**Column-mounted rope balancer with crate gripper**

**Who needs it, and why**
- Packing rooms and small factories that order from our catalogue. Their people move full crates between floor, trolley and bench all shift.
- Many rent their halls and may not drill the floor. Few have compressed air.

**What it must do**
- Carry 80 kg at the tool terminal, tool included, at any reach up to 2500 mm.
- Take filled crates of up to 60 kg. They are 490 to 600 mm long and 165 mm high, with an outward rim 13 mm wide and 14 mm deep.
- Set a crate's underside anywhere from the floor to 1000 mm.
- Work all round the column, and to within 500 mm of its axis.
- Lift the full load at 500 mm/s.
- Let one person guide the load by hand. A load left alone must not drift, nor fall if the supply fails.

**Limits**
- Stand free on a level floor, without tipping at 1.5 times the rated load at full reach.
- Base within 1300 × 1300 mm; whole machine under a 2500 mm ceiling and below 850 kg.
- Moved by forklift, with tines up to 150 mm wide and 60 mm thick.
- 230 V socket, 700 W at most.
- Dusty indoor work; any electrical enclosure to IP54.
- CE marking to EN 14238, with an emergency stop in the operator's reach.

**Must fit**
- Our existing tools: 16 mm round terminal with an 8 mm cross pin.
- Our floor anchor pattern, for customers who may drill: four 26 mm holes on a 300 mm square.

**Business**
- 200 a year.
- Factory cost below €6,500, for a list price near €15,000.
- We have fabrication, machining, painting and assembly. Regional suppliers offer castings, forgings, mouldings, sheet work, extrusions, gears, heat treatment and electronics.

# The design

**Eighty kilograms, two and a half metres out**

The worst case is 80 kg at full reach. It pulls 785 N, and a control head of about 3 kg brings the rope to some 815 N. The load alone tilts the column with 785 × 2.5 = 1960 N m. I estimate 2450 N m with the arm's own weight.

Standing free is the hardest demand. A 15 mm deck on three hollow runners weighs about 245 kg, and the column adds 63 kg. With feet 510 mm from the axis, that tips at 308 × 9.81 × 0.51 / 1.99 = 770 N, which is below the rated load. Moving the feet out to 585 mm, the most that a 1300 mm base allows, brings the weight to about 360 kg and the limit to 360 × 9.81 × 0.585 / 1.915 = 1080 N, still short of 1.5 times the load. So I keep the deck at 1150 mm square and add weight: the two outer runners become solid bar, and two 30 mm plates go under the deck. The base then weighs about 575 kg, and the machine tips at 638 × 9.81 × 0.51 / 1.99 = 1600 N, taking the arm's own parts as roughly balanced about the foot line. Sawn bar and plate are cheap ballast that welds straight to the deck. Between the runners, openings 390 mm wide and 95 mm high remain for the forks.

**An arm that folds**

A straight boom with a trolley would reach every point, but it sweeps a 5 m circle whenever it turns. Two links of 1250 mm fold instead. At 160 degrees of fold the rope hangs 2 × 1250 × cos 80° = 434 mm from the column's axis. Motors on both joints would add two drives and reducers, which the cost aim doesn't allow, so the operator pushes the arm.

The column is 150 mm square tube with a 5 mm wall. At 1500 mm high it puts the top of the tip sheave at 2237 mm; 300 mm more would hit the ceiling. The slew spindle is 70 mm outside and 25 mm inside, so 2450 N m gives 74 MPa nominal at its shoulder. Two 32014 taper roller bearings, 106 mm apart over their backs, share the moment as about 23 kN each. The inner link is 60 × 80 × 6 mm tube: closed, because a square elbow twists it with 785 × 1.25 = 980 N m. The outer link carries less and is 70 × 50 × 4 mm.

A free joint would let the load run downhill. Each joint therefore has a dry friction pad pressed by 3900 N of disc springs. With friction of 0.4, the slew holds 3900 × 0.4 × 0.035 = 55 N m and the elbow, on a 47 mm drum, 37 N m. The elbow needs more than level ground suggests: at full fold the rope passes 29 mm from its axis and tries to straighten it with 815 × 0.029 = 24 N m. Rubber buffers end both travels. The slew's stop is a floating ring, which allows 375 degrees.

**Lifting from a wall socket**

A pneumatic cylinder pulling 815 N at 6 bar needs a 42 mm bore, and at 500 mm/s it draws nearly 300 litres of free air a minute. Few of these buyers have such a supply, and 700 W won't feed a compressor that keeps up. I choose an electric winch.

Put at the arm's tip, its 36 kg or so would add 880 N m of tilt. It stands over the column instead, with its drum 82 mm from the slew axis, and a 4 mm wire rope runs over the links. Two guide sheaves lead it across the elbow.

The drum has a pitch radius of 55 mm, so the load needs 815 × 0.055 = 45 N m. A 3:1 toothed belt and a 10:1 planetary reducer bring this to 1.66 N m at the motor, assuming 90 per cent efficiency; the bought 48 V motor gives 1.8 N m. At 3130 rpm the rope moves at 600 mm/s. The reducer is rated at 60 N m, which covers the load but not the drive's 68 N m peak, so its supplier must confirm the short overload.

A spring-applied brake acts on the drum's own shaft, so it holds even if the belt breaks. Its 70 N m is 1.6 times the load's torque. It slips at 70 / 0.055 = 1270 N, before the base can tip.

**A gripper without power**

A motorised gripper needs more cable and another drive. Here the load closes the jaws: the stem pulls two 64 mm links, which draw the jaws inward with 42.3 / (2 × 48) = 0.44 of the hanging weight, while lips reach under the rim. A heart cam holds the jaws open on every second lift, so setting a crate down releases it. Seven index holes, 9 mm apart, set each jaw for the crate's length. Its plates, links, rods and jaws are stainless, since crates scrape paint off.

**Making two hundred a year**

Laser-cut plate, sawn tube and turned parts need no dedicated tools, so they make up most of the arm and base. S355 serves the loaded arm and S235 the deck. The bearing seats in the slew hub and the elbow housing are bored after welding, which takes out the distortion. The winch housing and control case are aluminium extrusions cut to length, because a die is affordable at this volume. The winch cover and box lid are vacuum-formed ABS, with 4 degrees of draft. The control head's case is injection-moulded, for its window, lugs and screw bosses; it is the tool that 200 a year supports least.

Bearings, motor, reducer, brake, encoders, load cells and rope terminal are bought. One load cell weighs the load and another feels the hand on the grip. The stop button has two contacts, either of which cuts the motor and closes the brake without the controller.

The mains cable climbs inside the column and through the spindle, where it takes the slew as twist. The arm cable is clipped under the inner link, loops at the elbow and runs inside the outer link. A coiled cable round the rope reaches the head. It allows two turns each way, with no stop, so the operator must turn the head back; a stop has to be added before release.

Assembly goes upward: base, column, spindle, slew bracket, links. The winch and control box are built on a bench as one unit, whose brackets slide in between the cheeks. The head and gripper are hung last. For service, a hatch in the winch housing opens onto the rope's clamps, and one pin frees the gripper.

**Checking against the brief**

Reach is met with 2 × 1250 = 2500 mm. The 80 kg isn't shown yet: fatigue at the spindle's filleted shoulder, and the links, elbow and welds, must be worked out before a proof load confirms it. With a gripper of about 11 kg, some 69 kg is left for the crate, which covers 60 kg once the 80 is shown. Crates from 483 to 600 mm fit. Their undersides travel from the floor to 1200 mm: met, except over the base, which is itself 140 mm high. That stays open: the buyer has yet to say whether crates must reach the floor there. The inner radius of 434 mm and the full circle are met. Speed isn't proven: the winch could lift the full load at 600 mm/s, and the controller holds it to the 500 asked, but the motor has only 1.8 / 1.66 = 1.08 times the torque needed, at an efficiency still to be measured.

Tipping is met at twice the rated load, though only 1.26 times the pull at which the brake slips. The 1150 mm base (limit 1300), 2237 mm height (2500), 757 kg estimated mass (850) and fork openings (390 × 95 mm for tines of 150 × 60) are met. So are the tool terminal, 16 mm with an 8 mm cross pin, and the anchor pattern, four 26 mm holes on a 300 mm square.

Power at 500 mm/s passes by under a tenth, on assumed losses, so the draw must be measured before it counts as met. At full load and 600 mm/s the motor would take 14 × 1.66 / 1.8 × 48 = 620 W and the brake 40 W, so with a tenth lost in the supply the machine would draw about 730 W, 30 too many. The controller therefore holds every load to the 500 mm/s asked, where with a full one the machine draws (620 − 815 × 0.1 / 0.9 + 40) / 0.9 = 630 W without the controls and the joint brakes named below. IP54 is to be tested on the control box, which relies on sealant, and on the mains inlet, a type rated IP54 with its plug in and set in sealant. The motor and drum encoder have no rating specified, and must be ordered to IP54. The head misses it: a foam gasket closes its back, and sealant its panel and top plate, but dust can still enter round the grip. Before release that gap needs a seal too soft for the grip's load cell to feel, whose form and softness have to be found by trial. The emergency stop is on the control head, within reach: met. Conformity with EN 14238 is still to be assessed. The brake holds the load when the mains fail: met by torque, with the stop itself to be tested.

Drift is to be tested at full fold, where only 13 N m of elbow friction is left over. The same friction costs the operator. Slewing takes 55 / 2.5 = 22 N at full reach, but 127 N at the inner radius. The rope may lean only 15 degrees at the tip sheave, so an empty gripper and the head, 14 kg together, pull sideways with 137 × tan 15° = 37 N at most. That can't swing the arm round inside about 1.5 m, nor move it straight in or out, which takes at least (37 + 55 / 2) / 1.25 = 52 N. The operator must then push the arm itself, so hand guiding is missed with an empty gripper, and to be tested with a load. Before release, spring-applied brakes that open only while a hand is on the grip must replace both friction pads, and take no more than 40 W together once open: (700 − 630) × 0.9 = 63 W are left, but the controls need 12 × 0.5 = 6 W of them, and the supply may lose more than a tenth. Their room, cost and current have to be worked out, and the folded elbow's pull on the operator tested. Neither these brakes nor the grip's seal is in the model yet, which still has both friction pads.

Cost is not worked out, and must be priced against the €6,500 limit. The hand-moved joints, plain steel ballast, unpowered gripper and formed covers serve it.

design.py (build123d, millimetres) builds the pieces and their assembly, and ends with product, the parts list, where each made piece names the folder of its shop programs. Its other words: bodies: what moves as one, the first standing still; joins: how the copies of a body hold; joints: a tree, each at 0 in the pose drawn; stops: copies that meet at the end of a range; loops: pins that close a linkage; couples: gears, screws, belts and cables; followers: pushed along until they touch; springs: their two ends; cables: drawn only; order: each copy with the way it comes from, and how far; show: about six seconds of the product at work; pushed: stays until it is moved on; carries: the load of its use; yearly: how many are made in a year; spec: the ratings, loads, sizes and flows of such a product; drives: what moves each axis; tools: tool points with their payload; unit: two parts of one bought reducer or screw; harnesses: wires and cables with their ends, holds and runs, cut to length; tolerances: datums, sizes and fits that matter, by piece. Part 1 of 5:

FILE: design.py
"""Column-mounted electronic rope balancer, 80 kg at 2500 mm, on a forkliftable base, with a crate gripper."""
import math
from collections import namedtuple

from build123d import *


# ---------------------------------------------------------------- axes
INNER_L, OUTER_L = 1250, 1250
SLEW_AT, ELBOW_AT, TOOL_AT = -125, 114, 19
SLEW_MID, SLEW_TRAVEL, ELBOW_FOLD, TOOL_TURNS = -90, 375, 160, 2
LIFT_STROKE, LIFT_UP = 1800, 650
PAYLOAD_KG = 80
ROPE_D = 4
SEAT_PRESS, BALL_PRESS = 0.04, 0.02                 # interference of roller and ball bearings' seats; more in plastic
EDGE_BREAK, FLAME_BREAK = 0.5, 2                    # chamfers on laser-cut and flame-cut plates too large to tumble
BRUSH_BREAK = 0.25                                  # brushed off the edges of long, thin sheet and the ends of heavy bar

# ---------------------------------------------------------------- base and column
FOOT_D, FOOT_H, FOOT_PITCH, FOOT_PAD_T = 120, 25, 510, 5
RUNNER_W, RUNNER_H, RUNNER_L, RUNNER_R = 120, 100, 1140, 5
DUCT_WALL, DUCT_R, CAP_T, INLET_DEPTH = 8, 12, 6, 45
DECK_W, DECK_T = 1150, 15
DECK_Z = FOOT_H + RUNNER_H + DECK_T
FOOT_PLATE_W, FOOT_PLATE_T, ANCHOR_PITCH, ANCHOR_D = 375, 15, 300, 26
CABLE_WAY_D, DUCT_HOLE_D = 50, 25
BALLAST_W, BALLAST_L, BALLAST_T, BALLAST_X = 370, 1000, 30, FOOT_PITCH / 2      # under the deck
STRAP_YS, RUNNER_STUD_AT = (150, 235), (-32, -545)  # earth studs of foot plate, deck and duct
COLUMN_H = 1500
COLUMN_W, COLUMN_WALL, COLUMN_R = 150, 5, 12
FLANGE_D, FLANGE_T, SPIGOT_D = 225, 12, 130
COLUMN_L = COLUMN_H - FOOT_PLATE_T - 2 * FLANGE_T

# ---------------------------------------------------------------- slew: x along the inner link, z from the flange
SLEW_BEARING = (70, 110, 25, 19, 1.5)               # 32014: bore, outside, width, cup width, corner
CONTACT_ANGLE = 16                                  # of the 320 series
SLEW_SEATS = (17, 123)                              # back faces of the two cones
SPINDLE_FOOT_D, SPINDLE_COLLAR_D, SPINDLE_BORE, SPINDLE_TOP = 110, 85, DUCT_HOLE_D, 143
WELD_BEVEL, SLEW_NUT, SLEW_SEAL_T = 8, (70, 92, 18), 10         # GUK M70x2
HUB_D, HUB_Z0, HUB_Z1, HUB_CAP_T = 146, 7, 148, 4
CHEEK_Y, CHEEK_T, CHEEK_X0, CHEEK_X1, CHEEK_TOP = 70, 8, 185, 341, 542
STOP_X0, STOP_X1, STOP_T, STOP_BOLT_X, STOP_BOLT_Z = 48, 110, 10, 60, 25
STOP_POST_D, STOP_POST_R, STOP_POST_H = 16, 95, 40
SLEW_BUFFER_D, SLEW_BUFFER_H = 30, 20
RING_D, RING_T, RING_PIN_D, RING_TAB_W = 140, 6, 12, 30         # floating stop ring
RING_FLOAT = math.degrees(math.asin((CHEEK_Y - STOP_T - SLEW_BUFFER_H - STOP_POST_D / 2) / STOP_POST_R))
RING_SWING = SLEW_TRAVEL / 2 - RING_FLOAT
RING_PIN_R = (RING_TAB_W + RING_PIN_D) / 2 / math.sin(math.radians(RING_SWING))
EARTH_POINT = (39, 135)
CLUTCH_AF, CLUTCH_HEX, CLUTCH_HEAD, CLUTCH_NOSE_D = 32, 14, 24, 28
CLUTCH_THREAD, CLUTCH_SHANK, CLUTCH_BORE, CLUTCH_ROOF, PAD_D, PAD_SEAT = 28, 12, 22.7, 7, 22.5, 7
CLUTCH_SPRING_L, CLUTCH_DISC_T, CLUTCH_SCREW_L = 18.4, 3, 20
SLEW_CLUTCH_Z, HUB_WAIST, HUB_LAND_D, HUB_LAND_W = sum(SLEW_SEATS) / 2, 100, 72, 28

# ---------------------------------------------------------------- inner link and elbow
INNER_W, INNER_H, INNER_WALL, INNER_R, INNER_X0, INNER_Z = 60, 80, 6, 10, 194, 440
BAR_W, BAR_XS = 30, (209, 322)
BAR_L = 2 * CHEEK_Y - 0.3                           # slides in between the cheeks, which the bolts then draw in
BAR_ZS = (INNER_Z - (INNER_H + BAR_W) / 2, INNER_Z + (INNER_H + BAR_W) / 2)
SLACK_PIVOT_Z, SLACK_ROLLER, SLACK_ROLLER_D, SLACK_SWING = 21, (30, 31), 10, 40
CLIP_XS, CLIP_REACH, CLIP_RISE, CABLE_D = (484, 763, 1050), 12, 6, 6.1
ELBOW_D, ELBOW_Z0, ELBOW_Z1, ELBOW_FLAT, ELBOW_CLUTCH_Z, CLUTCH_SEAT_W = 85, 392, 492, 39.5, 438, 38
ELBOW_BEARING, ELBOW_NUT = (30, 55, 17, 13, 1), (25, 38, 10.5)  # 32006 and GUK M25x1.5
ELBOW_SEAL_T, SPACER_D, SLEEVE_D, ELBOW_WAIST, SLEEVE_DRUM_W = 7, 40, 47, 48, 28
ABUTMENT_D, CAGE_ROOM = 35, 3                       # clear of the 32006's cage
ELBOW_SEATS = (ELBOW_Z0 + ELBOW_SEAL_T, ELBOW_Z1 - ELBOW_SEAL_T)

# ---------------------------------------------------------------- outer link: x from the elbow
FORK_GAP, FORK_T, FORK_EYE_D, FORK_L = 2, 12, 88, 250
FORK_Z0, FORK_Z1 = ELBOW_Z0 - FORK_GAP - FORK_T, ELBOW_Z1 + FORK_GAP + FORK_T
OUTER_W, OUTER_H, OUTER_WALL, OUTER_R, OUTER_X0, OUTER_X1, OUTER_BEVEL = 70, 50, 4, 8, 215, 1092, 35
OUTER_Z = FORK_Z1 - OUTER_H / 2
WEB_X, WEB_T, GUSSET_T = 203, 10, 5
GUSSET_X0 = WEB_X + WEB_T - 2                       # an open corner for the weld, clear of the inner link while a buffer gives
BUFFER_D, BUFFER_H, BUFFER_REACH, STRIKER_W = 30, 15, 180, 35
CABLE_ENTRY_X = 285
HOOD_T, HOOD_X0, HOOD_CREASE, HOOD_FLARE, HOOD_BEND_R = 5, 1027, 1112, 6.5, 8
HOOD_Z0, HOOD_Z1, HOOD_KNEE = 538, 584, 560
FLARE = math.radians(HOOD_FLARE)
HOOD_LEG_AT = (HOOD_CREASE + (HOOD_BEND_R + HOOD_T) * math.sin(FLARE), OUTER_W / 2 + (HOOD_BEND_R + HOOD_T) * (1 - math.cos(FLARE)))
NOSE_R = (OUTER_L - HOOD_LEG_AT[0]) * math.sin(FLARE) + HOOD_LEG_AT[1] * math.cos(FLARE)
HOOD_LEG_L = (OUTER_L - HOOD_LEG_AT[0]) * math.cos(FLARE) - HOOD_LEG_AT[1] * math.sin(FLARE)
TIP_PITCH_R, TIP_Z, TIP_AXLE_L = 40, 551, 105
TIP_X = OUTER_L - TIP_PITCH_R
SHEAVE_BEARING, GROOVE_R, GROOVE_ANGLE = (12, 32, 10), 2.15, 60                 # 6201; rope grooves to ISO 16625
TIP_SHEAVE = (TIP_PITCH_R, TIP_PITCH_R + 6, 16)     # pitch radius, rim radius, width: the rope may lean 15 degrees to each side
KEEPER_REACH, KEEPER_ANGLE = TIP_SHEAVE[1] + 4, 30  # a pin 1 mm over the rim, above where a leaning rope leaves
SHEAVE_GUARD, SHEAVE_GUARD_T = [(-52, -24, 16), (36, -24, 20), (54, 8, 10), (54, 33, 6), (-52, 33, 10)], 3
GUIDE_D, GUIDE_T, GUIDE_HUB_D, GUIDE_Z0, GUIDE_Z, GUIDE_GAP = 161, 6, 96, 511, 541, 14
GUIDE_PITCH_R = 36
GUIDE_SHEAVE = (GUIDE_PITCH_R, GUIDE_PITCH_R + 4, 13)
GUIDE_OFFSET = GUIDE_SHEAVE[1] + 0.25
GUIDE_BEARING = (17, 40, 17.5)                      # 3203
TIP_SOCKET_D, TIP_SOCKET_Z, PLUG_L = 26, 544, 22
COIL_R, COIL_TURNS, COIL_WIRE, COIL_LEAD = 60, 17, 6, 24

# ---------------------------------------------------------------- winch: z along the drum from the side plate, y up
WINCH_X, WINCH_Y, WINCH_Z = 82, 132, 458
HOUSING_W, HOUSING_H, HOUSING_L, RIB_PITCH = 192, 140, 202, 27
SIDE_W, SIDE_H, SIDE_T, SIDE_Y, SIDE_R = 200, 344, 8, -98, 26
COVER_H, COVER_GAP, COVER_WALL, COVER_DRAFT = 50, 0.5, 2.7, 4
SCOOP_W, SCOOP_H, SCOOP_FLARE, SCOOP_R, SCOOP_BLEND = 22, 10, 25, 6, 1.5        # round each of the cover's screws, open to its edge
BEARING_PLATE_T, BEARING_SHOULDER_D, DRUM_BEARING = 20, 44, (25, 52, 15)        # 6205
DRUM_PITCH_R, DRUM_L, GROOVED_L, DRUM_LEAD, DRUM_BORE = 55, 90, 70, 5, 22
DRUM_GROOVE_H, DRUM_FLOOR_R = 1.4, DRUM_PITCH_R - ROPE_D / 2
DRUM_R = DRUM_FLOOR_R + DRUM_GROOVE_H
DRUM_Z0 = WINCH_Y - GROOVED_L / 2
ROPE_CLAMP, CLAMP_Z, CLAMP_ANGLES = (12, 18, 6), 81, (180, 270)
CLAMP_SEAT_R, CLAMP_ROPE_Y, CLAMP_SCREW_Y, CLAMP_GROOVE_H = 52.5, -5, 1.5, 3.4
KEY_W, KEY_L, SHAFT_KEYWAY, HUB_KEYWAY = 6, 32, 3.5, 2.8        # DIN 6885
MOTOR_W, MOTOR_L, SHAFT_D = 184, 110, 14
ARMATURE_D, ARMATURE_T, ARMATURE_Z = 150, 5, 48
BELT_PITCH, BELT_W, BELT_CENTRES, MOTOR_TEETH, REDUCER_TEETH, REDUCER_RATIO = 5, 15, 175.8, 24, 72, 10
PULLEY_W, PULLEY_Z = 20, -17
LOCK_Z, LOCK_D, LOCK_L, LOCK_BORE, ENCODER_L = HOUSING_L + BEARING_PLATE_T, 138, 60, 20, 24
KEY_SEATS = ((DRUM_BORE / 2, WINCH_Y + 28), (LOCK_BORE / 2, LOCK_Z + 24))       # shaft radius, place
ENCODER_FLAT_R, ENCODER_FLAT_Z, ENCODER_FLAT_L = 4, LOCK_Z + LOCK_L + 9.5, 22
BRACKET_L, BRACKET_T, BRACKET_BOLT_Z = 46, 30, 452
HATCH, HATCH_Z, HATCH_T, DRUM_FLOAT = (90, 30), 180, 2, 0.6

# ---------------------------------------------------------------- control box: z rearward from the drum housing, y up
BOX_W, BOX_H, BOX_L, BOX_WALL, BOX_R, BOX_Z, BACK_T, LID_H = 230, 180, 165, 4, 10, 447, 6, 20
GASKET_T, GASKET_FREE = 2, 3                        # foam, squeezed by a third under the lid
PSU_W, PSU_H, PSU_L, PSU_Y = 170, 42, 85, 57
DRIVE_BOARD, DRIVE_BOARD_Y, BOARD_T, BOARD_POST = (180, 104), -28, 1.6, 10
GLANDS = {"mains": (-30, 70), "motor encoder": (-8, 100), "arm": (14, 76), "slack": (36, 100), "drum encoder": (56, 76), "brake": (76, 100)}
BOARD_CORNER, BOARD_HOLE, SIGNAL_ROW = 2, 3.2, 44
MOTOR_SOCKET_AT, RESISTOR_Z, RESISTOR_LEAD_Y = (-45, 125), 132, -10

# ---------------------------------------------------------------- control head: z from the case's underside
HEAD_Z = 1106
HEAD_W, HEAD_H, HEAD_BACK, HEAD_WALL, HEAD_R, HEAD_PLATE_T = 138, 110, 42, 2.5, 14, 6
HEAD_FRONT, HEAD_BOW, HEAD_DRAFT = -80, 11, 0.6
HEAD_BACK_T, HEAD_POST, LIP_Y, LIP_LEAN, LUG_R = 6, 8, -56.5, 5.5, 12.5
HEAD_GASKET_T, HEAD_GASKET_FREE = 1, 1.5            # foam between case and back, which stops on the cleats
CLEAT_L, CLEAT_W, CLEAT_T = 106, 12, 8
PANEL_W, PANEL_T, PANEL_R = 114, 1.2, 1.2
PANEL_LINE = [(-66, 102), (-75, 50), (-62, 35), (-62, 10)]      # its outer face, y and z
STOP_AT, SCREEN_AT, SCREEN, BUTTON_X, BUTTON_Z = (-35, -26), (14, -25), (54, 36), 38, 21
HEAD_BOARD, HEAD_BOARD_Y, HEAD_BOARD_Z = (100, 66), HEAD_BACK - HEAD_POST, HEAD_H / 2
SWIVEL_D, SWIVEL_H, THRUST_BEARING, SWIVEL_ROOF = 88, 45, (15, 28, 9), 10       # 51102
SWIVEL_Z = HEAD_H + HEAD_PLATE_T
CELL_H, GRIP_CELL_XS, CELL_SPACER_T, BOBBIN_D, BOBBIN_H = 64, (-49, -20), 15, 8, 8
GRIP_KEY_D, GRIP_KEY_L, GRIP_SLOT_W, GRIP_SLOT_H = 4, 26, 4.1, 8
HAND_SENSOR_AT, HAND_SENSOR_L = (16, -42), 20                   # looks down at the hand on the grip
HEAD_SOCKET_AT = (-46, -30)
GRIP_L, GRIP_TOP, GRIP_BORE, GUARD_D, GUARD_T = 125, -2, 28, 52, 7
GRIP_PLAY = 0.5                                                 # to the overload stops of the grip's cell, set with a feeler
TERMINAL_D, TERMINAL_END, TOOL_PIN_Z = 16, -178, -156
COLLAR_D, COLLAR_TOP, COLLAR_L = 42, -135, 37

# ---------------------------------------------------------------- gripper: z from the housing's underside
GRIPPER_DROP = 340
GRIPPER_SIDE = [(150, 0), (150, 43), (93, 70), (65, 71), (56, 97)]
GRIPPER_Y, GRIPPER_PLATE_T, STRIP_T, SHELL_T = 32, 4, 1.5, 2
STRIP_LINE = [(0, 7), (9, 7), (16, 0), (41, 0)]     # its inner face, up and outward
STEM_D, STEM_Z0, STEM_PIN_Z, STEM_STROKE = 32, 54, 62, 33
STEM_SPARE = 4                                      # stroke left when the jaws meet the crate, so that the load clamps it
STEM_SCREW_Z, COLLAR_SCREW_Z, TOP_SCREW_X = 147, -150, 32
CLEVIS_W, CLEVIS_SLOT, CLEVIS_H, STEM_HEAD_D = 19, 9, 20, 40
STEM_GUIDE_Z0, STEM_GUIDE_H, STEM_GUIDE_BORE = 77, 20, 36
ROD_D, ROD_L, ROD_Y, ROD_Z = 16, 366, 18, 14
LINK_L, LINK_T, PIVOT_D = 64, 4, 8
PIVOT_X = math.sqrt(LINK_L ** 2 - (STEM_PIN_Z - ROD_Z) ** 2)
JAW_STROKE = math.sqrt(LINK_L ** 2 - (STEM_PIN_Z - ROD_Z - STEM_STROKE) ** 2) - PIVOT_X
JAW_SPARE = PIVOT_X - math.sqrt(LINK_L ** 2 - (STEM_PIN_Z - ROD_Z + STEM_SPARE) ** 2)
END_X0, END_T, END_H = 130, 20, 40
CARRIER_X0, CARRIER_X1, CARRIER_W, CARRIER_H = 25, END_X0 - JAW_STROKE, 25, 32
ROD_LUG_T, ROD_LUG_X0 = 15, CARRIER_X1 - 16
SPRING_WIRE, SPRING_D, SPRING_COILS, SPRING_FREE, SPRING_L = 1.2, 19.5, 36, 220, ROD_LUG_X0 + CARRIER_X0
RAIL_W, RAIL_WALL, RAIL_R, RAIL_X0, RAIL_X1, RAIL_Z = 25, 2, 3, -142, 220, -18.5
JAW_BAR_W, JAW_BAR_X0, PLUNGER_X, PAD_T = 20, 40, 128, 5
INDEX_PITCH, INDEX_STEPS = 9, 6                     # like settings of both jaws clamp every crate from 483 to 600 long, the last the 600 of ISO 3394
BAR_SLOT_W, BAR_SLOT_H = 5, 4                       # for the screw that keeps a jaw in its rail
BLOCK_T, BEAM_T, BEAM_L, JAW_X = 12, 8, 280, 246
BEAM_SLOT, BEAM_SLOT_Y = (28, 8), 93
JAW_W, JAW_T, JAW_LIP = 150, 3, 11
FINGER_Y, FINGER_W, FINGER_T, FINGER_R, FINGER_KNEE, FINGER_FLARE, FINGER_TOE = 122, 22, 4, 4, -67, 35, 40
RAMP_Y, RAMP_T, RAMP_FLARE, RAMP_L = 40, 4, 50, 38
CAM_W, CAM_Z0, CAM_Z1, CAM_T, CAM_POST_X, CAM_POST_D, CAM_SPRING_T = 84, 28, 68, 8, 26, 8, 0.8
NOSE_D, TRACK_W, TRACK_H, ROOT_R, CAM_SLOT_W = 3.7, 4, 3, 0.5, CAM_POST_D + 0.2
TRACK_STEP, TRACK_RISE, NOTCH_RISES = 2, 3.5, 4     # ramps of 30 degrees
TRACK_Z = STEM_PIN_Z - STEM_STROKE + 1
LATCHED = STEM_PIN_Z - TRACK_Z - NOTCH_RISES * TRACK_RISE       # the stem's stroke with its pin in the cam's notch
PIN_BODY_D, PIN_GUIDE_W, PIN_GUIDE_H, PIN_GUIDE_T = 9, 70, 48, 3
REST_PIN_L, REST_PIN_Z = 38, -42
CRATE_L, CRATE_W, CRATE_H, CRATE_TOP, RIM_H, RIM_W = 2 * JAW_X, 292, 165, -50, 14, 13

# ================================================================ helpers
UP, DOWN, PX, NX, PY, NY = (0, 0, 1), (0, 0, -1), (1, 0, 0), (-1, 0, 0), (0, 1, 0), (0, -1, 0)
BOTH = (-1, 1)
ON_BASE = (Align.CENTER, Align.CENTER, Align.MIN)
COARSE = {3: 0.5, 4: 0.7, 5: 0.8, 6: 1, 8: 1.25, 10: 1.5, 12: 1.75, 16: 2, 20: 2.5}
Holes = namedtuple("Holes", "points along d depth tap thread pitch ream sink", defaults=(0, 0, 0, False, 0))


class Radius(float):
    """In a turned profile, a fillet in place of a chamfer."""


def tapped(points, along, size, thread, pitch=None, sink=0):
    """Tapped holes, drilled three pitches deeper than their thread."""
    pitch = pitch or COARSE[size]
    return Holes(points, along, round(size - pitch + 0.01, 1), thread + 3 * pitch, size, thread, pitch, sink=sink)


def grid(x, y, z=0, centre=(0, 0)):
    return [(centre[0] + i * x, centre[1] + j * y, z) for i in BOTH for j in BOTH]


def polar(radius, angle, z=0):
    return (radius * math.cos(math.radians(angle)), radius * math.sin(math.radians(angle)), z)


def at_level(points, z):
    return [(p[0], p[1], z) for p in points]


def mirrored(half):
    return half + [(-p[0], *p[1:]) for p in reversed(half)]


def rod(points, along, d, length, mode=Mode.ADD):
    with Locations(*[Plane(p, z_dir=along) for p in points]):
        Cylinder(d / 2, length, align=ON_BASE, mode=mode)


def block(xs, ys, zs, mode=Mode.ADD):
    with Locations((sum(xs) / 2, sum(ys) / 2, sum(zs) / 2)):
        Box(*(abs(b - a) for a, b in (xs, ys, zs)), mode=mode)


def drill(*sets):
    """Cuts sets of holes, with drill point, thread and countersink, in the piece being built."""
    for h in sets:
        with Locations(*[Plane(p, z_dir=h.along) for p in h.points]):
            Cylinder(h.d / 2, h.depth, align=ON_BASE, mode=Mode.SUBTRACT)
            with Locations((0, 0, h.depth)):
                Cone(h.d / 2, 0, 0.3 * h.d, align=ON_BASE, mode=Mode.SUBTRACT)
            if h.tap:
                Cylinder(h.tap / 2, h.thread, align=ON_BASE, mode=Mode.SUBTRACT)
            if h.sink:
                Cone(h.sink / 2, 0, h.sink / 2, align=ON_BASE, mode=Mode.SUBTRACT)


def outline(points, plane=Plane.XY):
    """A sketch through corners (u, v), or (u, v, radius) where they are rounded."""
    corners = [p[:2] for p in points]
    clockwise = sum(a[0] * b[1] - a[1] * b[0] for a, b in zip(corners, corners[1:] + corners[:1])) < 0
    with BuildSketch(plane) as sketch:
        Polygon(*(corners[::-1] if clockwise else corners), align=None)
        for u, v, radius in (p for p in points if len(p) == 3):
            fillet(sketch.vertices().sort_by_distance((u, v, 0))[0], radius)
    return sketch.sketch


def rounded(w, h, r, plane=Plane.XY, wall=0):
    """A rounded rectangle; with a wall, the section of a hollow bar."""
    with BuildSketch(plane) as sketch:
        RectangleRounded(w, h, r)
        if wall:
            RectangleRounded(w - 2 * wall, h - 2 * wall, r - wall, mode=Mode.SUBTRACT)
    return sketch.sketch


def chamfered(profile):
    """The corners of a turned profile given as (r, z), (r, z, chamfer) or (r, z, Radius)."""
    corners = []
    for before, p, after in zip(profile[-1:] + profile[:-1], profile, profile[1:] + profile[:1]):
        if len(p) == 2 or isinstance(p[2], Radius):
            corners.append(p)
            continue
        for q in (before, after):
            share = p[2] / math.dist(p[:2], q[:2])
            corners.append((p[0] + (q[0] - p[0]) * share, p[1] + (q[1] - p[1]) * share))
    return corners


def turn(profile, mode=Mode.ADD):
    revolve(outline(chamfered(profile), Plane.XZ), Axis.Z, mode=mode)


def ring(bore, outside, length, edge=0.3, z=0):
    """The profile of a plain ring, or of a pin if it has no bore."""
    inner = [(bore / 2, z + length, edge), (bore / 2, z, edge)] if bore else [(0, z + length), (0, z)]
    return [(outside / 2, z, edge), (outside / 2, z + length, edge), *inner]


def turned(profile, *holes):
    with BuildPart() as part:
        turn(profile)
        drill(*holes)
    return part.part


def folded(line, t, r):
    """The section of a bent sheet that lies to the left of a line, with inside radius r."""
    ways = [math.atan2(b[1] - a[1], b[0] - a[0]) for a, b in zip(line, line[1:])]
    near, far = [], []
    for p, a, b in zip(line, ways[:1] + ways, ways + ways[-1:]):
        bend = math.remainder(b - a, math.tau)
        reach, way = t / math.cos(bend / 2), a + bend / 2
        radii = ((r + t,), (r,)) if bend > 0 else ((r,), (r + t,)) if bend < 0 else ((), ())
        near.append((*p, *radii[0]))
        far.append((p[0] - reach * math.sin(way), p[1] + reach * math.cos(way), *radii[1]))
    return near + far[::-1]


def seat(at, out=UP):
    """The place of a piece whose z axis points out of a face."""
    return Plane(at, z_dir=out).location


def seats(holes, grip):
    """The places of screws that go into these holes through so much of other pieces."""
    return [seat(Vector(p) - Vector(holes.along) * grip, -Vector(holes.along)) for p in holes.points]


def point(frame, *at):
    return [round(v, 3) for v in (frame * Pos(*at)).position]


def way(frame, along):
    return [round(v, 6) for v in ((frame * Pos(*along)).position - frame.position).normalized()]


# ================================================================ frames
UPRIGHT, FLIP = Rot(90, 0, 0), Rot(180, 0, 0)
FLOOR = Location()
TOP = Pos(0, 0, DECK_Z + COLUMN_H)
INLET = Pos(0, CAP_T - RUNNER_L / 2, FOOT_H + RUNNER_H / 2) * UPRIGHT
JIB = TOP * Rot(0, 0, SLEW_AT)
KNUCKLE = JIB * Pos(INNER_L, 0, 0)
ARM = KNUCKLE * Rot(0, 0, ELBOW_AT)
GUIDE = KNUCKLE * Rot(0, 0, ELBOW_AT / 2)
SHEAVES = [GUIDE * Pos(0, GUIDE_OFFSET, GUIDE_Z), GUIDE * Pos(0, -GUIDE_OFFSET, GUIDE_Z), ARM * Pos(TIP_X, 0, TIP_Z) * UPRIGHT]
CLUTCHES = [JIB * Pos(CHEEK_Y, 0, SLEW_CLUTCH_Z) * Rot(0, 90, 0), KNUCKLE * Pos(ELBOW_FLAT, 0, ELBOW_CLUTCH_Z) * Rot(0, 90, 0)]
TIP_SOCKET = ARM * Pos(OUTER_L + NOSE_R - TIP_SOCKET_D / 2, 0, TIP_SOCKET_Z)
SWITCH = JIB * Pos(sum(BAR_XS) / 2, 0, INNER_Z + INNER_H / 2)
WINCH = JIB * Pos(WINCH_X, WINCH_Y, WINCH_Z) * UPRIGHT
MOTOR = WINCH * Pos(0, -BELT_CENTRES, 0)
PULLEYS = [frame * Pos(0, 0, PULLEY_Z) * FLIP for frame in (MOTOR, WINCH)]
COVER = WINCH * Pos(0, SIDE_Y, -SIDE_T - COVER_GAP) * Rot(0, 180, 0)
BOX = JIB * Plane((WINCH_X - HOUSING_W / 2, WINCH_Y - BOX_W / 2, BOX_Z), x_dir=NY, z_dir=NX).location
LID = BOX * Pos(0, 0, BACK_T + BOX_L + GASKET_T)
DRIVE = BOX * Pos(0, DRIVE_BOARD_Y, BACK_T + BOARD_POST)
HEAD = Pos(*point(ARM, OUTER_L, 0, 0)[:2], HEAD_Z) * Rot(0, 0, TOOL_AT)
DESK = Plane((0, *PANEL_LINE[0]), x_dir=PX, z_dir=(0, PANEL_LINE[1][1] - PANEL_LINE[0][1], PANEL_LINE[0][0] - PANEL_LINE[1][0]))
FACE = HEAD * DESK.location
CARD = HEAD * Pos(0, HEAD_BOARD_Y, HEAD_BOARD_Z) * UPRIGHT
GRIPPER = HEAD * Pos(0, 0, -GRIPPER_DROP)
JAWS = [GRIPPER, GRIPPER * Rot(0, 0, 180)]

# ================================================================ base and column
FOOT_HOLES = tapped([(0, s * FOOT_PITCH, 0) for s in BOTH], UP, 16, 32)
CAP_HOLES = Holes(grid(40, (RUNNER_H - DUCT_WALL) / 2, CAP_T), DOWN, 4.5, CAP_T + 1)
INLET_EARTH_HOLE = tapped([(38, -20, 0)], UP, 4, CAP_T + 2)
RUNNER_EARTH_HOLE = tapped([(*RUNNER_STUD_AT, 0)], UP, 4, DUCT_WALL + 2)
DUCT_HOLES = [tapped([(x, CAP_T - RUNNER_L / 2, RUNNER_H / 2 + z) for x, z, _ in CAP_HOLES.points], PY, 4, 10), RUNNER_EARTH_HOLE,
              tapped(FOOT_HOLES.points, UP, 16, DUCT_WALL + 4), Holes([(0, 0, RUNNER_H)], DOWN, DUCT_HOLE_D, DUCT_WALL + 1)]
ANCHOR_HOLES = tapped(grid(ANCHOR_PITCH / 2, ANCHOR_PITCH / 2), DOWN, 20, DECK_T + 5)
BALLAST_HOLES = tapped([(x - BALLAST_X, y, 0) for x, y, _ in ANCHOR_HOLES.points if x > 0], DOWN, 20, BALLAST_T + 5)
BALLAST_SINKS = Holes(at_level(BALLAST_HOLES.points, -BALLAST_T), UP, BALLAST_HOLES.d, 3, sink=21)      # where the tap breaks out
PLATE_EARTH_HOLE = tapped([(0, STRAP_YS[0], FOOT_PLATE_T)], DOWN, 4, 8)
DECK_EARTH_HOLE = tapped([(0, STRAP_YS[1], 0)], DOWN, 4, 8)
INLET_HOLES = tapped([(s * 27, 0, CAP_T) for s in BOTH], DOWN, 3, CAP_T + 1)
JACKING_HOLES = tapped([point(Rot(0, 0, a), -100, -ANCHOR_PITCH / 2, FOOT_PLATE_T) for a in range(0, 360, 90)], DOWN, 16, FOOT_PLATE_T + 4, sink=17)
FLANGE_HOLES = tapped(grid(95, 30, -FLANGE_T) + grid(30, 95, -FLANGE_T), UP, 10, FLANGE_T + 3)


def make_deck():
    with BuildPart() as deck:
        with BuildSketch():
            RectangleRounded(DECK_W, DECK_W, 6)
            Circle(CABLE_WAY_D / 2, mode=Mode.SUBTRACT)
        extrude(amount=-DECK_T)
        chamfer(edges().filter_by(Plane.XY), EDGE_BREAK)
        drill(ANCHOR_HOLES, DECK_EARTH_HOLE)
    return deck.part


def make_ballast_plate():
    """Welded under the deck and tapped with it for the column's bolts; the forks keep 95 mm under it.
    At full reach the rear feet lift at 1600 N in the rope: twice the rated load, and 1.3 times the winch's peak pull."""
    with BuildPart() as plate:
        extrude(rounded(BALLAST_W, BALLAST_L, 20), -BALLAST_T)
        chamfer(edges().filter_by(Plane.XY), FLAME_BREAK)
        drill(BALLAST_HOLES, BALLAST_SINKS)
    return plate.part


def make_duct_bush():
    r = DUCT_HOLE_D / 2
    return turned([(r - 2.5, -DUCT_WALL - 2, 1), (r, -DUCT_WALL - 2, 0.5), (r, 0), (r + 2, 0), (r + 2, 2), (r - 2.5, 2, 1)])


def make_outer_runner():
    """Solid bar: with the ballast plates, the two outer runners are the base's counterweight."""
    with BuildPart() as runner:
        extrude(rounded(RUNNER_W, RUNNER_H, RUNNER_R, Plane.XZ.shift_origin((0, 0, RUNNER_H / 2))), RUNNER_L / 2, both=True)
        chamfer(edges().filter_by(Plane.XZ), BRUSH_BREAK)
        drill(FOOT_HOLES)
    return runner.part


def make_duct_runner():
    with BuildPart() as runner:
        extrude(rounded(RUNNER_W, RUNNER_H, DUCT_R, Plane.XZ.shift_origin((0, 0, RUNNER_H / 2)), DUCT_WALL), RUNNER_L / 2 - CAP_T, both=True)
        drill(*DUCT_HOLES)
    return runner.part


def make_runner_cap():
    with BuildPart() as cap:
        extrude(rounded(RUNNER_W, RUNNER_H, DUCT_R), CAP_T)
    return cap.part


def make_inlet_cap():
    with BuildPart() as cap:
        extrude(rounded(RUNNER_W, RUNNER_H, DUCT_R), CAP_T)
        Hole(22)
        drill(INLET_HOLES, CAP_HOLES, INLET_EARTH_HOLE)
    return cap.part


def make_mains_inlet():
    with BuildPart() as inlet:
        turn([(0, -INLET_DEPTH), (21.5, -INLET_DEPTH), (21.5, 0), (32, 0), (32, 3, 1), (19, 3), (19, -8), (0, -8)])
        block((-12.5, 12.5), (-8.5, 8.5), (-25, 0), Mode.SUBTRACT)      # IEC 60320 C14
        for x, y in ((-7, -2), (0, 2), (7, -2)):
            block((x - 1, x + 1), (y - 2, y + 2), (-25, -10))
        rod(at_level(INLET_HOLES.points, 0), UP, 3.4, 3, Mode.SUBTRACT)
    return inlet.part


def make_levelling_foot():
    with BuildPart() as foot:
        turn([(0, FOOT_PAD_T), (FOOT_D / 2 - 2, FOOT_PAD_T), (FOOT_D / 2 - 2, 11, 2), (8, 12), (8, 52, 1), (0, 52)])
        with BuildSketch(Plane.XY.offset(10)):
            RegularPolygon(11, 6, major_radius=False)
        extrude(amount=6)
    return foot.part


def make_foot_plate():
    with BuildPart() as plate:
        with BuildSketch():
            RectangleRounded(FOOT_PLATE_W, FOOT_PLATE_W, 10)
            Circle(CABLE_WAY_D / 2, mode=Mode.SUBTRACT)
            with Locations(*ANCHOR_HOLES.points):
                Circle(ANCHOR_D / 2, mode=Mode.SUBTRACT)
        extrude(amount=FOOT_PLATE_T)
        chamfer(edges().filter_by(Plane.XY), EDGE_BREAK)
        drill(JACKING_HOLES, PLATE_EARTH_HOLE)
    return plate.part


def make_column():
    with BuildPart() as column:
        extrude(rounded(COLUMN_W, COLUMN_W, COLUMN_R, wall=COLUMN_WALL), COLUMN_L)
    return column.part


def make_column_plate():
    with BuildPart() as plate:
        with BuildSketch():
            Circle(FLANGE_D / 2)
            Circle(SPIGOT_D / 2 + 0.3, mode=Mode.SUBTRACT)
            with Locations(*at_level(FLANGE_HOLES.points, 0)):
                Circle(6, mode=Mode.SUBTRACT)
        extrude(amount=FLANGE_T)
    return plate.part


# ================================================================ slew joint
ARM_FLANGE = [(SPINDLE_FOOT_D / 2, -2 * FLANGE_T, 1), (SPIGOT_D / 2, -2 * FLANGE_T, 1), (SPIGOT_D / 2, -FLANGE_T), (FLANGE_D / 2, -FLANGE_T, 0.5),
              (FLANGE_D / 2, 0, 1), (SPINDLE_FOOT_D / 2, 0, WELD_BEVEL)]
RING_PIN_HOLE = Holes([polar(-RING_PIN_R, SLEW_MID)], DOWN, RING_PIN_D, FLANGE_T + 2, ream=True)
SLEW_SPINDLE = [(SPINDLE_BORE / 2, -2 * FLANGE_T, 1), (SPINDLE_FOOT_D / 2 - 0.03, -2 * FLANGE_T, WELD_BEVEL), (SPINDLE_FOOT_D / 2 - 0.03, 0, 0.5), (SPINDLE_COLLAR_D / 2, 0),
                (SPINDLE_COLLAR_D / 2, SLEW_SEATS[0], 1), ((SLEW_BEARING[0] + SEAT_PRESS) / 2, SLEW_SEATS[0], Radius(SLEW_BEARING[4])), ((SLEW_BEARING[0] + SEAT_PRESS) / 2, 43),
                (SLEW_BEARING[0] / 2, 45), (SLEW_BEARING[0] / 2, SPINDLE_TOP, 1.5), (SPINDLE_BORE / 2, SPINDLE_TOP, 1)]
HUB_LAND = [(HUB_WAIST / 2, SLEW_CLUTCH_Z + HUB_LAND_W / 2), *[(HUB_LAND_D / 2, SLEW_CLUTCH_Z - s * HUB_LAND_W / 2) for s in BOTH], (HUB_WAIST / 2, SLEW_CLUTCH_Z - HUB_LAND_W / 2)]
HUB_SHOULDERS = (SLEW_SEATS[0] + SLEW_BEARING[2], SLEW_SEATS[1] - SLEW_BEARING[2])
HUB_CAP_HOLES = tapped([polar(63, a, HUB_Z1) for a in range(45, 360, 90)], DOWN, 5, 10)
HUB_CLUTCH_HOLES = [tapped([(CHEEK_Y, 0, SLEW_CLUTCH_Z)], NX, CLUTCH_THREAD, 14.5, 1.5), Holes([(CHEEK_Y, 0, SLEW_CLUTCH_Z)], NX, CLUTCH_BORE, 38)]
CAP_GLAND_HOLE = tapped([(0, 0, HUB_CAP_T)], DOWN, 12, HUB_CAP_T + 3, 1.5)
CHEEK_BOLTS = [(x, z) for x in BAR_XS for z in BAR_ZS] + [(BAR_XS[0], BRACKET_BOLT_Z)]
CHEEK_BOLT_HOLES = Holes(at_level(CHEEK_BOLTS, 0), UP, 13, CHEEK_T + 1)
SPARE_HOLES = [(BAR_XS[1], 270), (BAR_XS[0], 270), (BAR_XS[0], 304)]
TIE_HOLES = [(90, 40), (90, 75)]
EARTH_HOLE = tapped([(*EARTH_POINT, 0)], UP, 8, CHEEK_T + 3)
STOP_HOLE = tapped([(STOP_BOLT_X, 0, 0)], UP, 10, STOP_T + 3)
SLEW_BUFFER_HOLE = tapped([(polar(STOP_POST_R, RING_FLOAT)[0], 0, STOP_T)], DOWN, 8, STOP_T + 3)
STOP_POST = ring(0, STOP_POST_D, STOP_POST_H, 1)
CLUTCH_BUSH = [(CLUTCH_BORE / 2, -CLUTCH_SHANK, 0.3), (CLUTCH_THREAD / 2, -CLUTCH_SHANK, 1), (CLUTCH_THREAD / 2, -3), (CLUTCH_THREAD / 2 - 1.1, -3),
               (CLUTCH_THREAD / 2 - 1.1, 0), (18.6, 0), (18.6, CLUTCH_HEX, 2), (CLUTCH_NOSE_D / 2, CLUTCH_HEX), (CLUTCH_NOSE_D / 2, CLUTCH_HEAD, 2), (0, CLUTCH_HEAD),
               (0, CLUTCH_HEAD - CLUTCH_ROOF), (CLUTCH_BORE / 2, CLUTCH_HEAD - CLUTCH_ROOF)]
CLUTCH_SCREW_HOLE = tapped([(0, 0, CLUTCH_HEAD)], DOWN, 8, CLUTCH_ROOF + 3)
CLUTCH_DISC = ring(0, PAD_D, CLUTCH_DISC_T)
SLEW_PAD = (CHEEK_Y - PAD_SEAT, SLEW_BEARING[0] / 2)            # from the joint's axis to the pad's back, and to its face
ELBOW_PAD = (ELBOW_FLAT - PAD_SEAT, SLEEVE_D / 2)


def hub_profile(outside, z0, z1, cup, waist, shoulders, stock=0, land=()):
    """A housing for two taper roller bearings, back to back; with stock, as it is turned before welding. A land in its waist guides the clutch's pad."""
    cup -= SEAT_PRESS + stock
    return [(cup / 2, z0, 1 + stock / 2), (outside / 2, z0, 1), (outside / 2, z1, 1), (cup / 2, z1, 1 + stock / 2),
            (cup / 2, shoulders[1]), (waist / 2, shoulders[1]), *land, (waist / 2, shoulders[0]), (cup / 2, shoulders[0])]


SLEW_HUB = hub_profile(HUB_D, HUB_Z0, HUB_Z1, SLEW_BEARING[1], HUB_WAIST, HUB_SHOULDERS, land=HUB_LAND)


def make_arm_flange():
    return turned(ARM_FLANGE, FLANGE_HOLES, RING_PIN_HOLE)


def make_slew_spindle():
    """The jib's 2450 N m give 74 MPa at the filleted shoulder, and 16 MPa in the two bevel welds round the foot, which are dressed flush."""
    return turned(SLEW_SPINDLE)


def make_stop_ring():
    """Its post floats between the cheeks' two rubber buffers, which carry it round until its tab meets the dowel, so the jib turns more than once round."""
    with BuildPart() as stop:
        with BuildSketch():
            Circle(RING_D / 2)
            RectangleRounded(STOP_POST_R + RING_TAB_W / 2, RING_TAB_W, 6, align=(Align.MIN, Align.CENTER))
            fillet([v for v in vertices() if 0 < v.X < RING_D / 2], 15)
            Circle(SPINDLE_COLLAR_D / 2 + 0.15, mode=Mode.SUBTRACT)
            with Locations((STOP_POST_R, 0)):
                Circle(STOP_POST_D / 2 + 0.1, mode=Mode.SUBTRACT)
        extrude(amount=RING_T)
    return stop.part


def make_stop_post():
    return turned(STOP_POST)


def make_slew_hub():
    with BuildPart() as hub:
        turn(SLEW_HUB)
        block((-HUB_D, CHEEK_Y), (-CHEEK_Y, CHEEK_Y), (HUB_Z0, HUB_Z1), Mode.INTERSECT)     # flats for the cheeks and the clutch
        drill(HUB_CAP_HOLES, *HUB_CLUTCH_HOLES)
    return hub.part


def make_hub_cap():
    with BuildPart() as cap:
        Cylinder(CHEEK_Y - 1, HUB_CAP_T, align=ON_BASE)
        rod(at_level(HUB_CAP_HOLES.points, 0), UP, 5.5, HUB_CAP_T, Mode.SUBTRACT)
        drill(CAP_GLAND_HOLE)
    return cap.part


def make_cheek():
    with BuildPart() as cheek:
        extrude(outline([(-70, HUB_Z0, 4), (148, HUB_Z0, 80), (CHEEK_X1, 118, 70), (CHEEK_X1, CHEEK_TOP, 40), (CHEEK_X0, CHEEK_TOP, 10),
                         (CHEEK_X0, 204, 16), (50, HUB_Z1, 150), (-70, HUB_Z1, 4)]), CHEEK_T)
        rod(at_level([*SPARE_HOLES, (STOP_BOLT_X, STOP_BOLT_Z)], 0), UP, 11, CHEEK_T, Mode.SUBTRACT)
        rod(at_level(TIE_HOLES, 0), UP, 8, CHEEK_T, Mode.SUBTRACT)
        chamfer(edges().filter_by(Plane.XY), EDGE_BREAK)
        drill(CHEEK_BOLT_HOLES, EARTH_HOLE)
    return cheek.part


def make_stop_block():
    """Carries a slew buffer, whose blow presses it flat on the cheek."""
    with BuildPart() as stop:
        block((STOP_X0, STOP_X1), (-SLEW_BUFFER_D / 2, SLEW_BUFFER_D / 2), (0, STOP_T))
        drill(STOP_HOLE, SLEW_BUFFER_HOLE)
    return stop.part


def make_clutch_bush():
    with BuildPart() as bush:
        with BuildSketch(Plane.XY.offset(-CLUTCH_SHANK)):
            RegularPolygon(CLUTCH_AF / 2, 6, major_radius=False)
        extrude(amount=CLUTCH_SHANK + CLUTCH_HEAD)
        turn(CLUTCH_BUSH, Mode.INTERSECT)
        drill(CLUTCH_SCREW_HOLE)
    return bush.part


def make_clutch_disc():
    return turned(CLUTCH_DISC)


def clutch_pad(back, face):
    """Its face is milled to its drum, so that it bears all over from the first day."""
    with BuildPart() as pad:
        rod([(-back, 0, 0)], PX, PAD_D, back)
        Cylinder(face, 2 * PAD_D, mode=Mode.SUBTRACT)
    return pad.part


def make_slew_pad():
    return clutch_pad(*SLEW_PAD)


def make_elbow_pad():
    return clutch_pad(*ELBOW_PAD)


# ================================================================ inner link and elbow
CLIP_HOLES = tapped([(x, CLIP_REACH, -INNER_H / 2) for x in CLIP_XS], UP, 5, INNER_WALL + 2)
SWITCH_HOLES = tapped([(sum(BAR_XS) / 2 + s * 18, 0, INNER_H / 2) for s in BOTH], DOWN, 4, INNER_WALL + 2)
VENT_HOLE = Holes([(840, INNER_W / 2, 15)], NY, 6, INNER_WALL + 1)
BUFFER_HOLES = [tapped([(INNER_L - BUFFER_REACH, s * INNER_W / 2, 0)], (0, -s, 0), 8, INNER_WALL + 3) for s in BOTH]
BAR_CLIP_HOLE = tapped([(0, -BAR_W / 2, 13)], PY, 5, 10)
BAR_HOLES = [BAR_CLIP_HOLE, *[tapped([(0, 0, s * BAR_L / 2)], (0, 0, -s), 12, 24) for s in BOTH]]
BAR_END = [(0, BAR_L / 2), (BAR_W / 2 - 1, BAR_L / 2), (0.72 * BAR_W, BAR_L / 2 - 4)]
CROSS_BAR = [(r, -z) for r, z in BAR_END] + BAR_END[::-1]
ELBOW_SHOULDERS = (ELBOW_SEATS[0] + ELBOW_BEARING[2], ELBOW_SEATS[1] - ELBOW_BEARING[2])
ELBOW_HOUSING = hub_profile(ELBOW_D, ELBOW_Z0, ELBOW_Z1, ELBOW_BEARING[1], ELBOW_WAIST, ELBOW_SHOULDERS)
ELBOW_CLUTCH_HOLE = tapped([(ELBOW_FLAT, 0, ELBOW_CLUTCH_Z)], NX, CLUTCH_THREAD, 22, 1.5)
GREASE_HOLES = [tapped([polar(ELBOW_D / 2, a, 461)], polar(-1, a), 6, 21) for a in (45, 90)]
ELBOW_SPACER = ring(ELBOW_BEARING[0] + 0.1, SPACER_D, ELBOW_SEAL_T + FORK_GAP, 0.5)
SLEEVE_L = ELBOW_SHOULDERS[1] - ELBOW_SHOULDERS[0]
SLEEVE_DRUM = [ELBOW_CLUTCH_Z - ELBOW_SHOULDERS[0] + s * SLEEVE_DRUM_W / 2 for s in BOTH]
BRAKE_SLEEVE = [(ELBOW_BEARING[0] / 2 + 0.05, 0, 0.3), (ABUTMENT_D / 2, 0), (ABUTMENT_D / 2, CAGE_ROOM), (SPACER_D / 2, CAGE_ROOM, 0.8), (SPACER_D / 2, SLEEVE_DRUM[0]),
                *[(SLEEVE_D / 2, z, 0.5) for z in SLEEVE_DRUM], (SPACER_D / 2, SLEEVE_DRUM[1]), (SPACER_D / 2, SLEEVE_L - CAGE_ROOM, 0.8),
                (ABUTMENT_D / 2, SLEEVE_L - CAGE_ROOM), (ABUTMENT_D / 2, SLEEVE_L), (ELBOW_BEARING[0] / 2 + 0.05, SLEEVE_L, 0.3)]
ELBOW_NUT_Z = FORK_Z0 - 1
FORK_BUSH = ring(ELBOW_BEARING[0] + 0.02, SPACER_D - 0.04, ELBOW_SEATS[0] - ELBOW_NUT_Z, 0.8, ELBOW_NUT_Z)
PIN_END = ELBOW_NUT_Z - ELBOW_NUT[2] - 2.5
CIRCLIP_Z = GUIDE_Z0 + GUIDE_BEARING[2]
ELBOW_PIN = [(0, PIN_END), (12.5, PIN_END, 1.2), (12.5, FORK_Z0 + 3.5), (14.99, FORK_Z0 + 3.5, 1), (14.99, FORK_Z1), (22, FORK_Z1), (22, FORK_Z1 + 3, 0.5),
             (11, FORK_Z1 + 3), (11, GUIDE_Z0), (8.5, GUIDE_Z0), (8.5, CIRCLIP_Z), (8.1, CIRCLIP_Z), (8.1, CIRCLIP_Z + 1.1), (8.5, CIRCLIP_Z + 1.1),
             (8.5, CIRCLIP_Z + 4, 0.8), (0, CIRCLIP_Z + 4)]


def make_inner_link():
    with BuildPart() as link:
        extrude(rounded(INNER_W, INNER_H, INNER_R, Plane.YZ.offset(INNER_X0), INNER_WALL), INNER_L - 31 - INNER_X0)
        with Locations((INNER_L, 0)):
            Cylinder(ELBOW_D / 2, 2 * INNER_H, mode=Mode.SUBTRACT)      # coped to the elbow housing
        drill(CLIP_HOLES, SWITCH_HOLES, VENT_HOLE, *BUFFER_HOLES)
    return link.part


def make_cross_bar():
    """Square bar, faced to length; its turned chamfers lead it in between the cheeks."""
    with BuildPart() as bar:
        Box(BAR_W, BAR_W, BAR_L)
        turn(CROSS_BAR, Mode.INTERSECT)
        drill(*BAR_HOLES)
    return bar.part


def make_elbow_housing():
    with BuildPart() as housing:
        turn(ELBOW_HOUSING)
        block((ELBOW_FLAT, ELBOW_D), (-ELBOW_D, ELBOW_D), [ELBOW_CLUTCH_Z + s * CLUTCH_SEAT_W / 2 for s in BOTH], Mode.SUBTRACT)
        drill(ELBOW_CLUTCH_HOLE, *GREASE_HOLES)
    return housing.part


def make_elbow_spacer():
    return turned(ELBOW_SPACER)


def make_fork_bush():
    """Slides in through the lower fork, so the fork goes on with 2 mm to spare, and the nut clamps the bearings without bending it."""
    return turned(FORK_BUSH)


def make_brake_sleeve():
    """Faced on the bench to its measured pair of bearings, whose preload it sets; it is also the dry drum of the elbow's friction clutch."""
    return turned(BRAKE_SLEEVE)


def make_elbow_pin():
    return turned(ELBOW_PIN)


# ================================================================ outer link, rope guide and tip
STRIKER_MITRE = 180 - ELBOW_FOLD
STRIKER_FLANK = [(x, x * math.tan(math.radians(STRIKER_MITRE)) - (INNER_W / 2 + BUFFER_H) / math.cos(math.radians(STRIKER_MITRE))) for x in (WEB_X - STRIKER_W, WEB_X)]
PIN_SCREW_HOLE = tapped([(-FORK_EYE_D / 2, 0, FORK_T / 2)], PX, 6, 31)         # keeps the elbow pin from turning
ENTRY_HOLE = tapped([(CABLE_ENTRY_X, 0, -OUTER_H / 2)], UP, 12, OUTER_WALL + 3, 1.5)
TUBE_Z0 = FORK_Z1 - OUTER_H
HOOD_ROOT = [(HOOD_X0, TUBE_Z0), (HOOD_CREASE, TUBE_Z0), (HOOD_CREASE, HOOD_KNEE), (HOOD_X0, FORK_Z1)]
HOOD_LEG = [(0, TUBE_Z0), (8, TUBE_Z0), (36, HOOD_Z0, 15), (HOOD_LEG_L, HOOD_Z0), (HOOD_LEG_L, HOOD_Z1), (38, HOOD_Z1, 40), (0, HOOD_KNEE)]

KEEPER_AT = polar(KEEPER_REACH, KEEPER_ANGLE)
ROPE_EXIT = ARM * Pos(OUTER_L, 0, TIP_Z - ROPE_D)
AXLE_HOLE = Holes([(TIP_X, -TIP_AXLE_L / 2 - 1, TIP_Z)], PY, SHEAVE_BEARING[0], TIP_AXLE_L + 4, ream=True)
KEEPER_PIN_HOLES = [Holes([(TIP_X + KEEPER_AT[0], s * (NOSE_R + HOOD_T + 1), TIP_Z + KEEPER_AT[1])], (0, -s, 0), 6, 2 * HOOD_T) for s in BOTH]
NOSE_HOLES = Holes([(OUTER_L + NOSE_R + HOOD_T, 0, TIP_SOCKET_Z + z) for z in (8, 28)], NX, 4.5, HOOD_T + 1)
TIP_AXLE = ring(0, SHEAVE_BEARING[0], TIP_AXLE_L, 1, -TIP_AXLE_L / 2)
GUARD_SEAT, COLLAR_PIN_Z = TIP_SHEAVE[2] / 2 + 0.8, 36
AXLE_COLLAR = [(6.05, 5, 0.3), (8.5, 5), (8.5, GUARD_SEAT + SHEAVE_GUARD_T), (11, GUARD_SEAT + SHEAVE_GUARD_T), (11, 44.5, 0.5), (6.05, 44.5, 0.3)]
COLLAR_HOLE = Holes([(0, 11, COLLAR_PIN_Z)], NY, 4, 23)
AXLE_PIN_HOLES = Holes([(0, SHEAVE_BEARING[0] / 2, s * COLLAR_PIN_Z) for s in BOTH], NY, COLLAR_HOLE.d, SHEAVE_BEARING[0] + 1)
GUIDE_Z1 = GUIDE_Z - GUIDE_GAP / 2
GUIDE_SEAT_R = (GUIDE_BEARING[1] - BALL_PRESS) / 2
GUIDE_CARRIER = [(GUIDE_SEAT_R, GUIDE_Z0, 0.5), (GUIDE_HUB_D / 2, GUIDE_Z0, 2), (GUIDE_HUB_D / 2, GUIDE_Z1 - GUIDE_T), (GUIDE_D / 2, GUIDE_Z1 - GUIDE_T, 1),
                 (GUIDE_D / 2, GUIDE_Z1, 1), (17, GUIDE_Z1, 0.5), (17, CIRCLIP_Z), (GUIDE_SEAT_R, CIRCLIP_Z)]
GUIDE_HOLES = tapped([(0, s * GUIDE_OFFSET, GUIDE_Z1) for s in BOTH], DOWN, 8, 14)
GUIDE_LID_HOLES = Holes(at_level(GUIDE_HOLES.points, GUIDE_T), DOWN, 8.5, GUIDE_T + 1, sink=18)
SHEAVE_BUSH = [(4.1, 0.2), (5.99, 0.2, 0.4), (5.99, 5), (8.5, 5), (8.5, GUIDE_GAP / 2, 0.3), (4.1, GUIDE_GAP / 2)]


def fork_plate(length, bore, *holes):
    with BuildPart() as plate:
        with BuildSketch():
            Circle(FORK_EYE_D / 2)
            Rectangle(length, OUTER_W, align=(Align.MIN, Align.CENTER))
            fillet([v for v in vertices() if 0 < v.X < FORK_EYE_D / 2], 60)
            Circle(bore / 2, mode=Mode.SUBTRACT)
        extrude(amount=FORK_T)
        drill(*holes)
    return plate.part


def make_upper_fork():
    return fork_plate(OUTER_X0, ELBOW_BEARING[0], PIN_SCREW_HOLE)


def make_lower_fork():
    return fork_plate(FORK_L, SPACER_D)


def make_fork_web():
    with BuildPart() as web:
        block((WEB_X, WEB_X + WEB_T), (-OUTER_W / 2, OUTER_W / 2), (FORK_Z0 + FORK_T, FORK_Z1 - FORK_T))
    return web.part


def make_elbow_striker():
    """Welded to the fork web along its top and bottom; at full fold one of its mitred ends lies flat on a buffer of the inner link."""
    with BuildPart() as striker:
        extrude(outline([*STRIKER_FLANK, *[(x, -y) for x, y in reversed(STRIKER_FLANK)]]), STRIKER_W / 2, both=True)
    return striker.part


def make_gusset():
    with BuildPart() as gusset:
        extrude(outline([(GUSSET_X0, FORK_Z0), (FORK_L, FORK_Z0, 15), (320, TUBE_Z0, 40), (345, TUBE_Z0), (345, FORK_Z1), (GUSSET_X0, FORK_Z1)]), GUSSET_T)
    return gusset.part


def make_outer_link():
    slant = OUTER_H * math.tan(math.radians(OUTER_BEVEL))
    with BuildPart() as link:
        extrude(rounded(OUTER_W, OUTER_H, OUTER_R, Plane.YZ.offset(OUTER_X0), OUTER_WALL), OUTER_X1 + slant - OUTER_X0)
        split(bisect_by=Plane((OUTER_X1, 0, 0), z_dir=(-OUTER_H, 0, slant)))
        drill(ENTRY_HOLE)
    return link.part


def make_hood():
    """One strap: two roots on the link's sides, two flared legs, and a nose rolled round the rope."""
    root = Plane.XZ.offset(-OUTER_W / 2)
    leg = Plane((*HOOD_LEG_AT, 0), x_dir=polar(1, HOOD_FLARE), z_dir=polar(1, HOOD_FLARE - 90))
    with BuildPart() as hood:
        extrude(outline(HOOD_ROOT, root), -HOOD_T)
        revolve(faces().sort_by(Axis.X)[-1], Axis((HOOD_CREASE, OUTER_W / 2 + HOOD_T + HOOD_BEND_R, 0), UP), HOOD_FLARE)
        extrude(outline(HOOD_LEG, leg), -HOOD_T)
        end = faces().sort_by(Axis.X)[-1]
        mirror(about=Plane.XZ)
        revolve(end, Axis((OUTER_L, 0, 0), DOWN), 180 + 2 * HOOD_FLARE)
        drill(AXLE_HOLE, *KEEPER_PIN_HOLES, NOSE_HOLES)
    return hood.part


def sheave_profile(rim_r, width):
    bore, half = SHEAVE_BEARING[1] / 2 - SEAT_PRESS, width / 2
    return [(bore, -half, 0.5), (rim_r, -half, 0.5), (rim_r, half, 0.5), (bore - 2, half), (bore - 2, SHEAVE_BEARING[2] / 2), (bore, SHEAVE_BEARING[2] / 2)]


def sheave(pitch_r, rim_r, width):
    flank = math.radians(GROOVE_ANGLE / 2)
    apex = pitch_r - ROPE_D / 2 + GROOVE_R - GROOVE_R / math.sin(flank)
    with BuildPart() as wheel:
        turn(sheave_profile(rim_r, width))
        turn([(apex, 0, Radius(GROOVE_R)), *[(rim_r + 1, s * (rim_r + 1 - apex) * math.tan(flank)) for s in BOTH]], Mode.SUBTRACT)
    return wheel.part


def make_tip_sheave():
    return sheave(*TIP_SHEAVE)


def make_guide_sheave():
    return sheave(*GUIDE_SHEAVE)


def make_tip_axle():
    """Cross-pinned to both collars, which stand between the hood's legs, so it cannot walk out."""
    return turned(TIP_AXLE, AXLE_PIN_HOLES)


def make_axle_collar():
    return turned(AXLE_COLLAR, COLLAR_HOLE)


def make_sheave_guard():
    """Keeps a slack rope from dropping beside the tip sheave, and shuts the sheave in on its bearing."""
    with BuildPart() as guard:
        extrude(outline(SHEAVE_GUARD), SHEAVE_GUARD_T)
        Hole(8.6)
        rod([KEEPER_AT], UP, 6.2, SHEAVE_GUARD_T, Mode.SUBTRACT)
    return guard.part


def make_guide_carrier():
    return turned(GUIDE_CARRIER, GUIDE_HOLES)


def make_guide_lid():
    with BuildPart() as lid:
        Cylinder(GUIDE_D / 2, GUIDE_T, align=ON_BASE)
        drill(GUIDE_LID_HOLES)
    return lid.part


def make_sheave_bush():
    return turned(SHEAVE_BUSH)


# ================================================================ winch
HOUSING_SKIN = [(-HOUSING_W / 2, -HOUSING_H / 2, 5), (HOUSING_W / 2, -HOUSING_H / 2, 5),
                *[(HOUSING_W / 2 - deep, k * RIB_PITCH + v, 1) for k in range(-2, 2) for deep, v in ((0, -4), (4, -4), (4, 4), (0, 4))],
                (HOUSING_W / 2, HOUSING_H / 2, 5), (-HOUSING_W / 2, HOUSING_H / 2, 5)]
HOUSING_ROOM = mirrored([(68, -64, 6), (85, -47, 6), (85, 47, 6), (68, 64, 6)])
HOUSING_SCREWS, HOUSING_DOWELS = grid(85, 59), [(-90, -44), (90, 44)]
END_HOLES = [tapped(at_level(HOUSING_SCREWS, z), along, 6, 15) for z, along in ((0, UP), (HOUSING_L, DOWN))]
DOWEL_HOLES = [Holes(at_level(HOUSING_DOWELS, z), along, 5, 11, ream=True) for z, along in ((0, UP), (HOUSING_L, DOWN))]
BRACKET_ROWS = (-1.5 * RIB_PITCH, 0.5 * RIB_PITCH)
BRACKET_ZS = [WINCH_Y + s * (CHEEK_Y - BRACKET_T / 2) for s in BOTH]
MOUNT_HOLES = tapped([(HOUSING_W / 2, y, z) for z in BRACKET_ZS for y in BRACKET_ROWS], NX, 8, 14)
ROPE_SLOT_Y, ROPE_SLOT, ROPE_SLOT_DEPTH = 57, (76, 10), 28
ROPE_GUIDE_HOLES = tapped([(HOUSING_W / 2, 44, WINCH_Y + s * 22) for s in BOTH], NX, 4, 13)
KEEPER_SCREWS = [Holes([(0, s * HOUSING_H / 2, WINCH_Y + k * 25) for k in BOTH], (0, -s, 0), 3.4, 7) for s in BOTH]
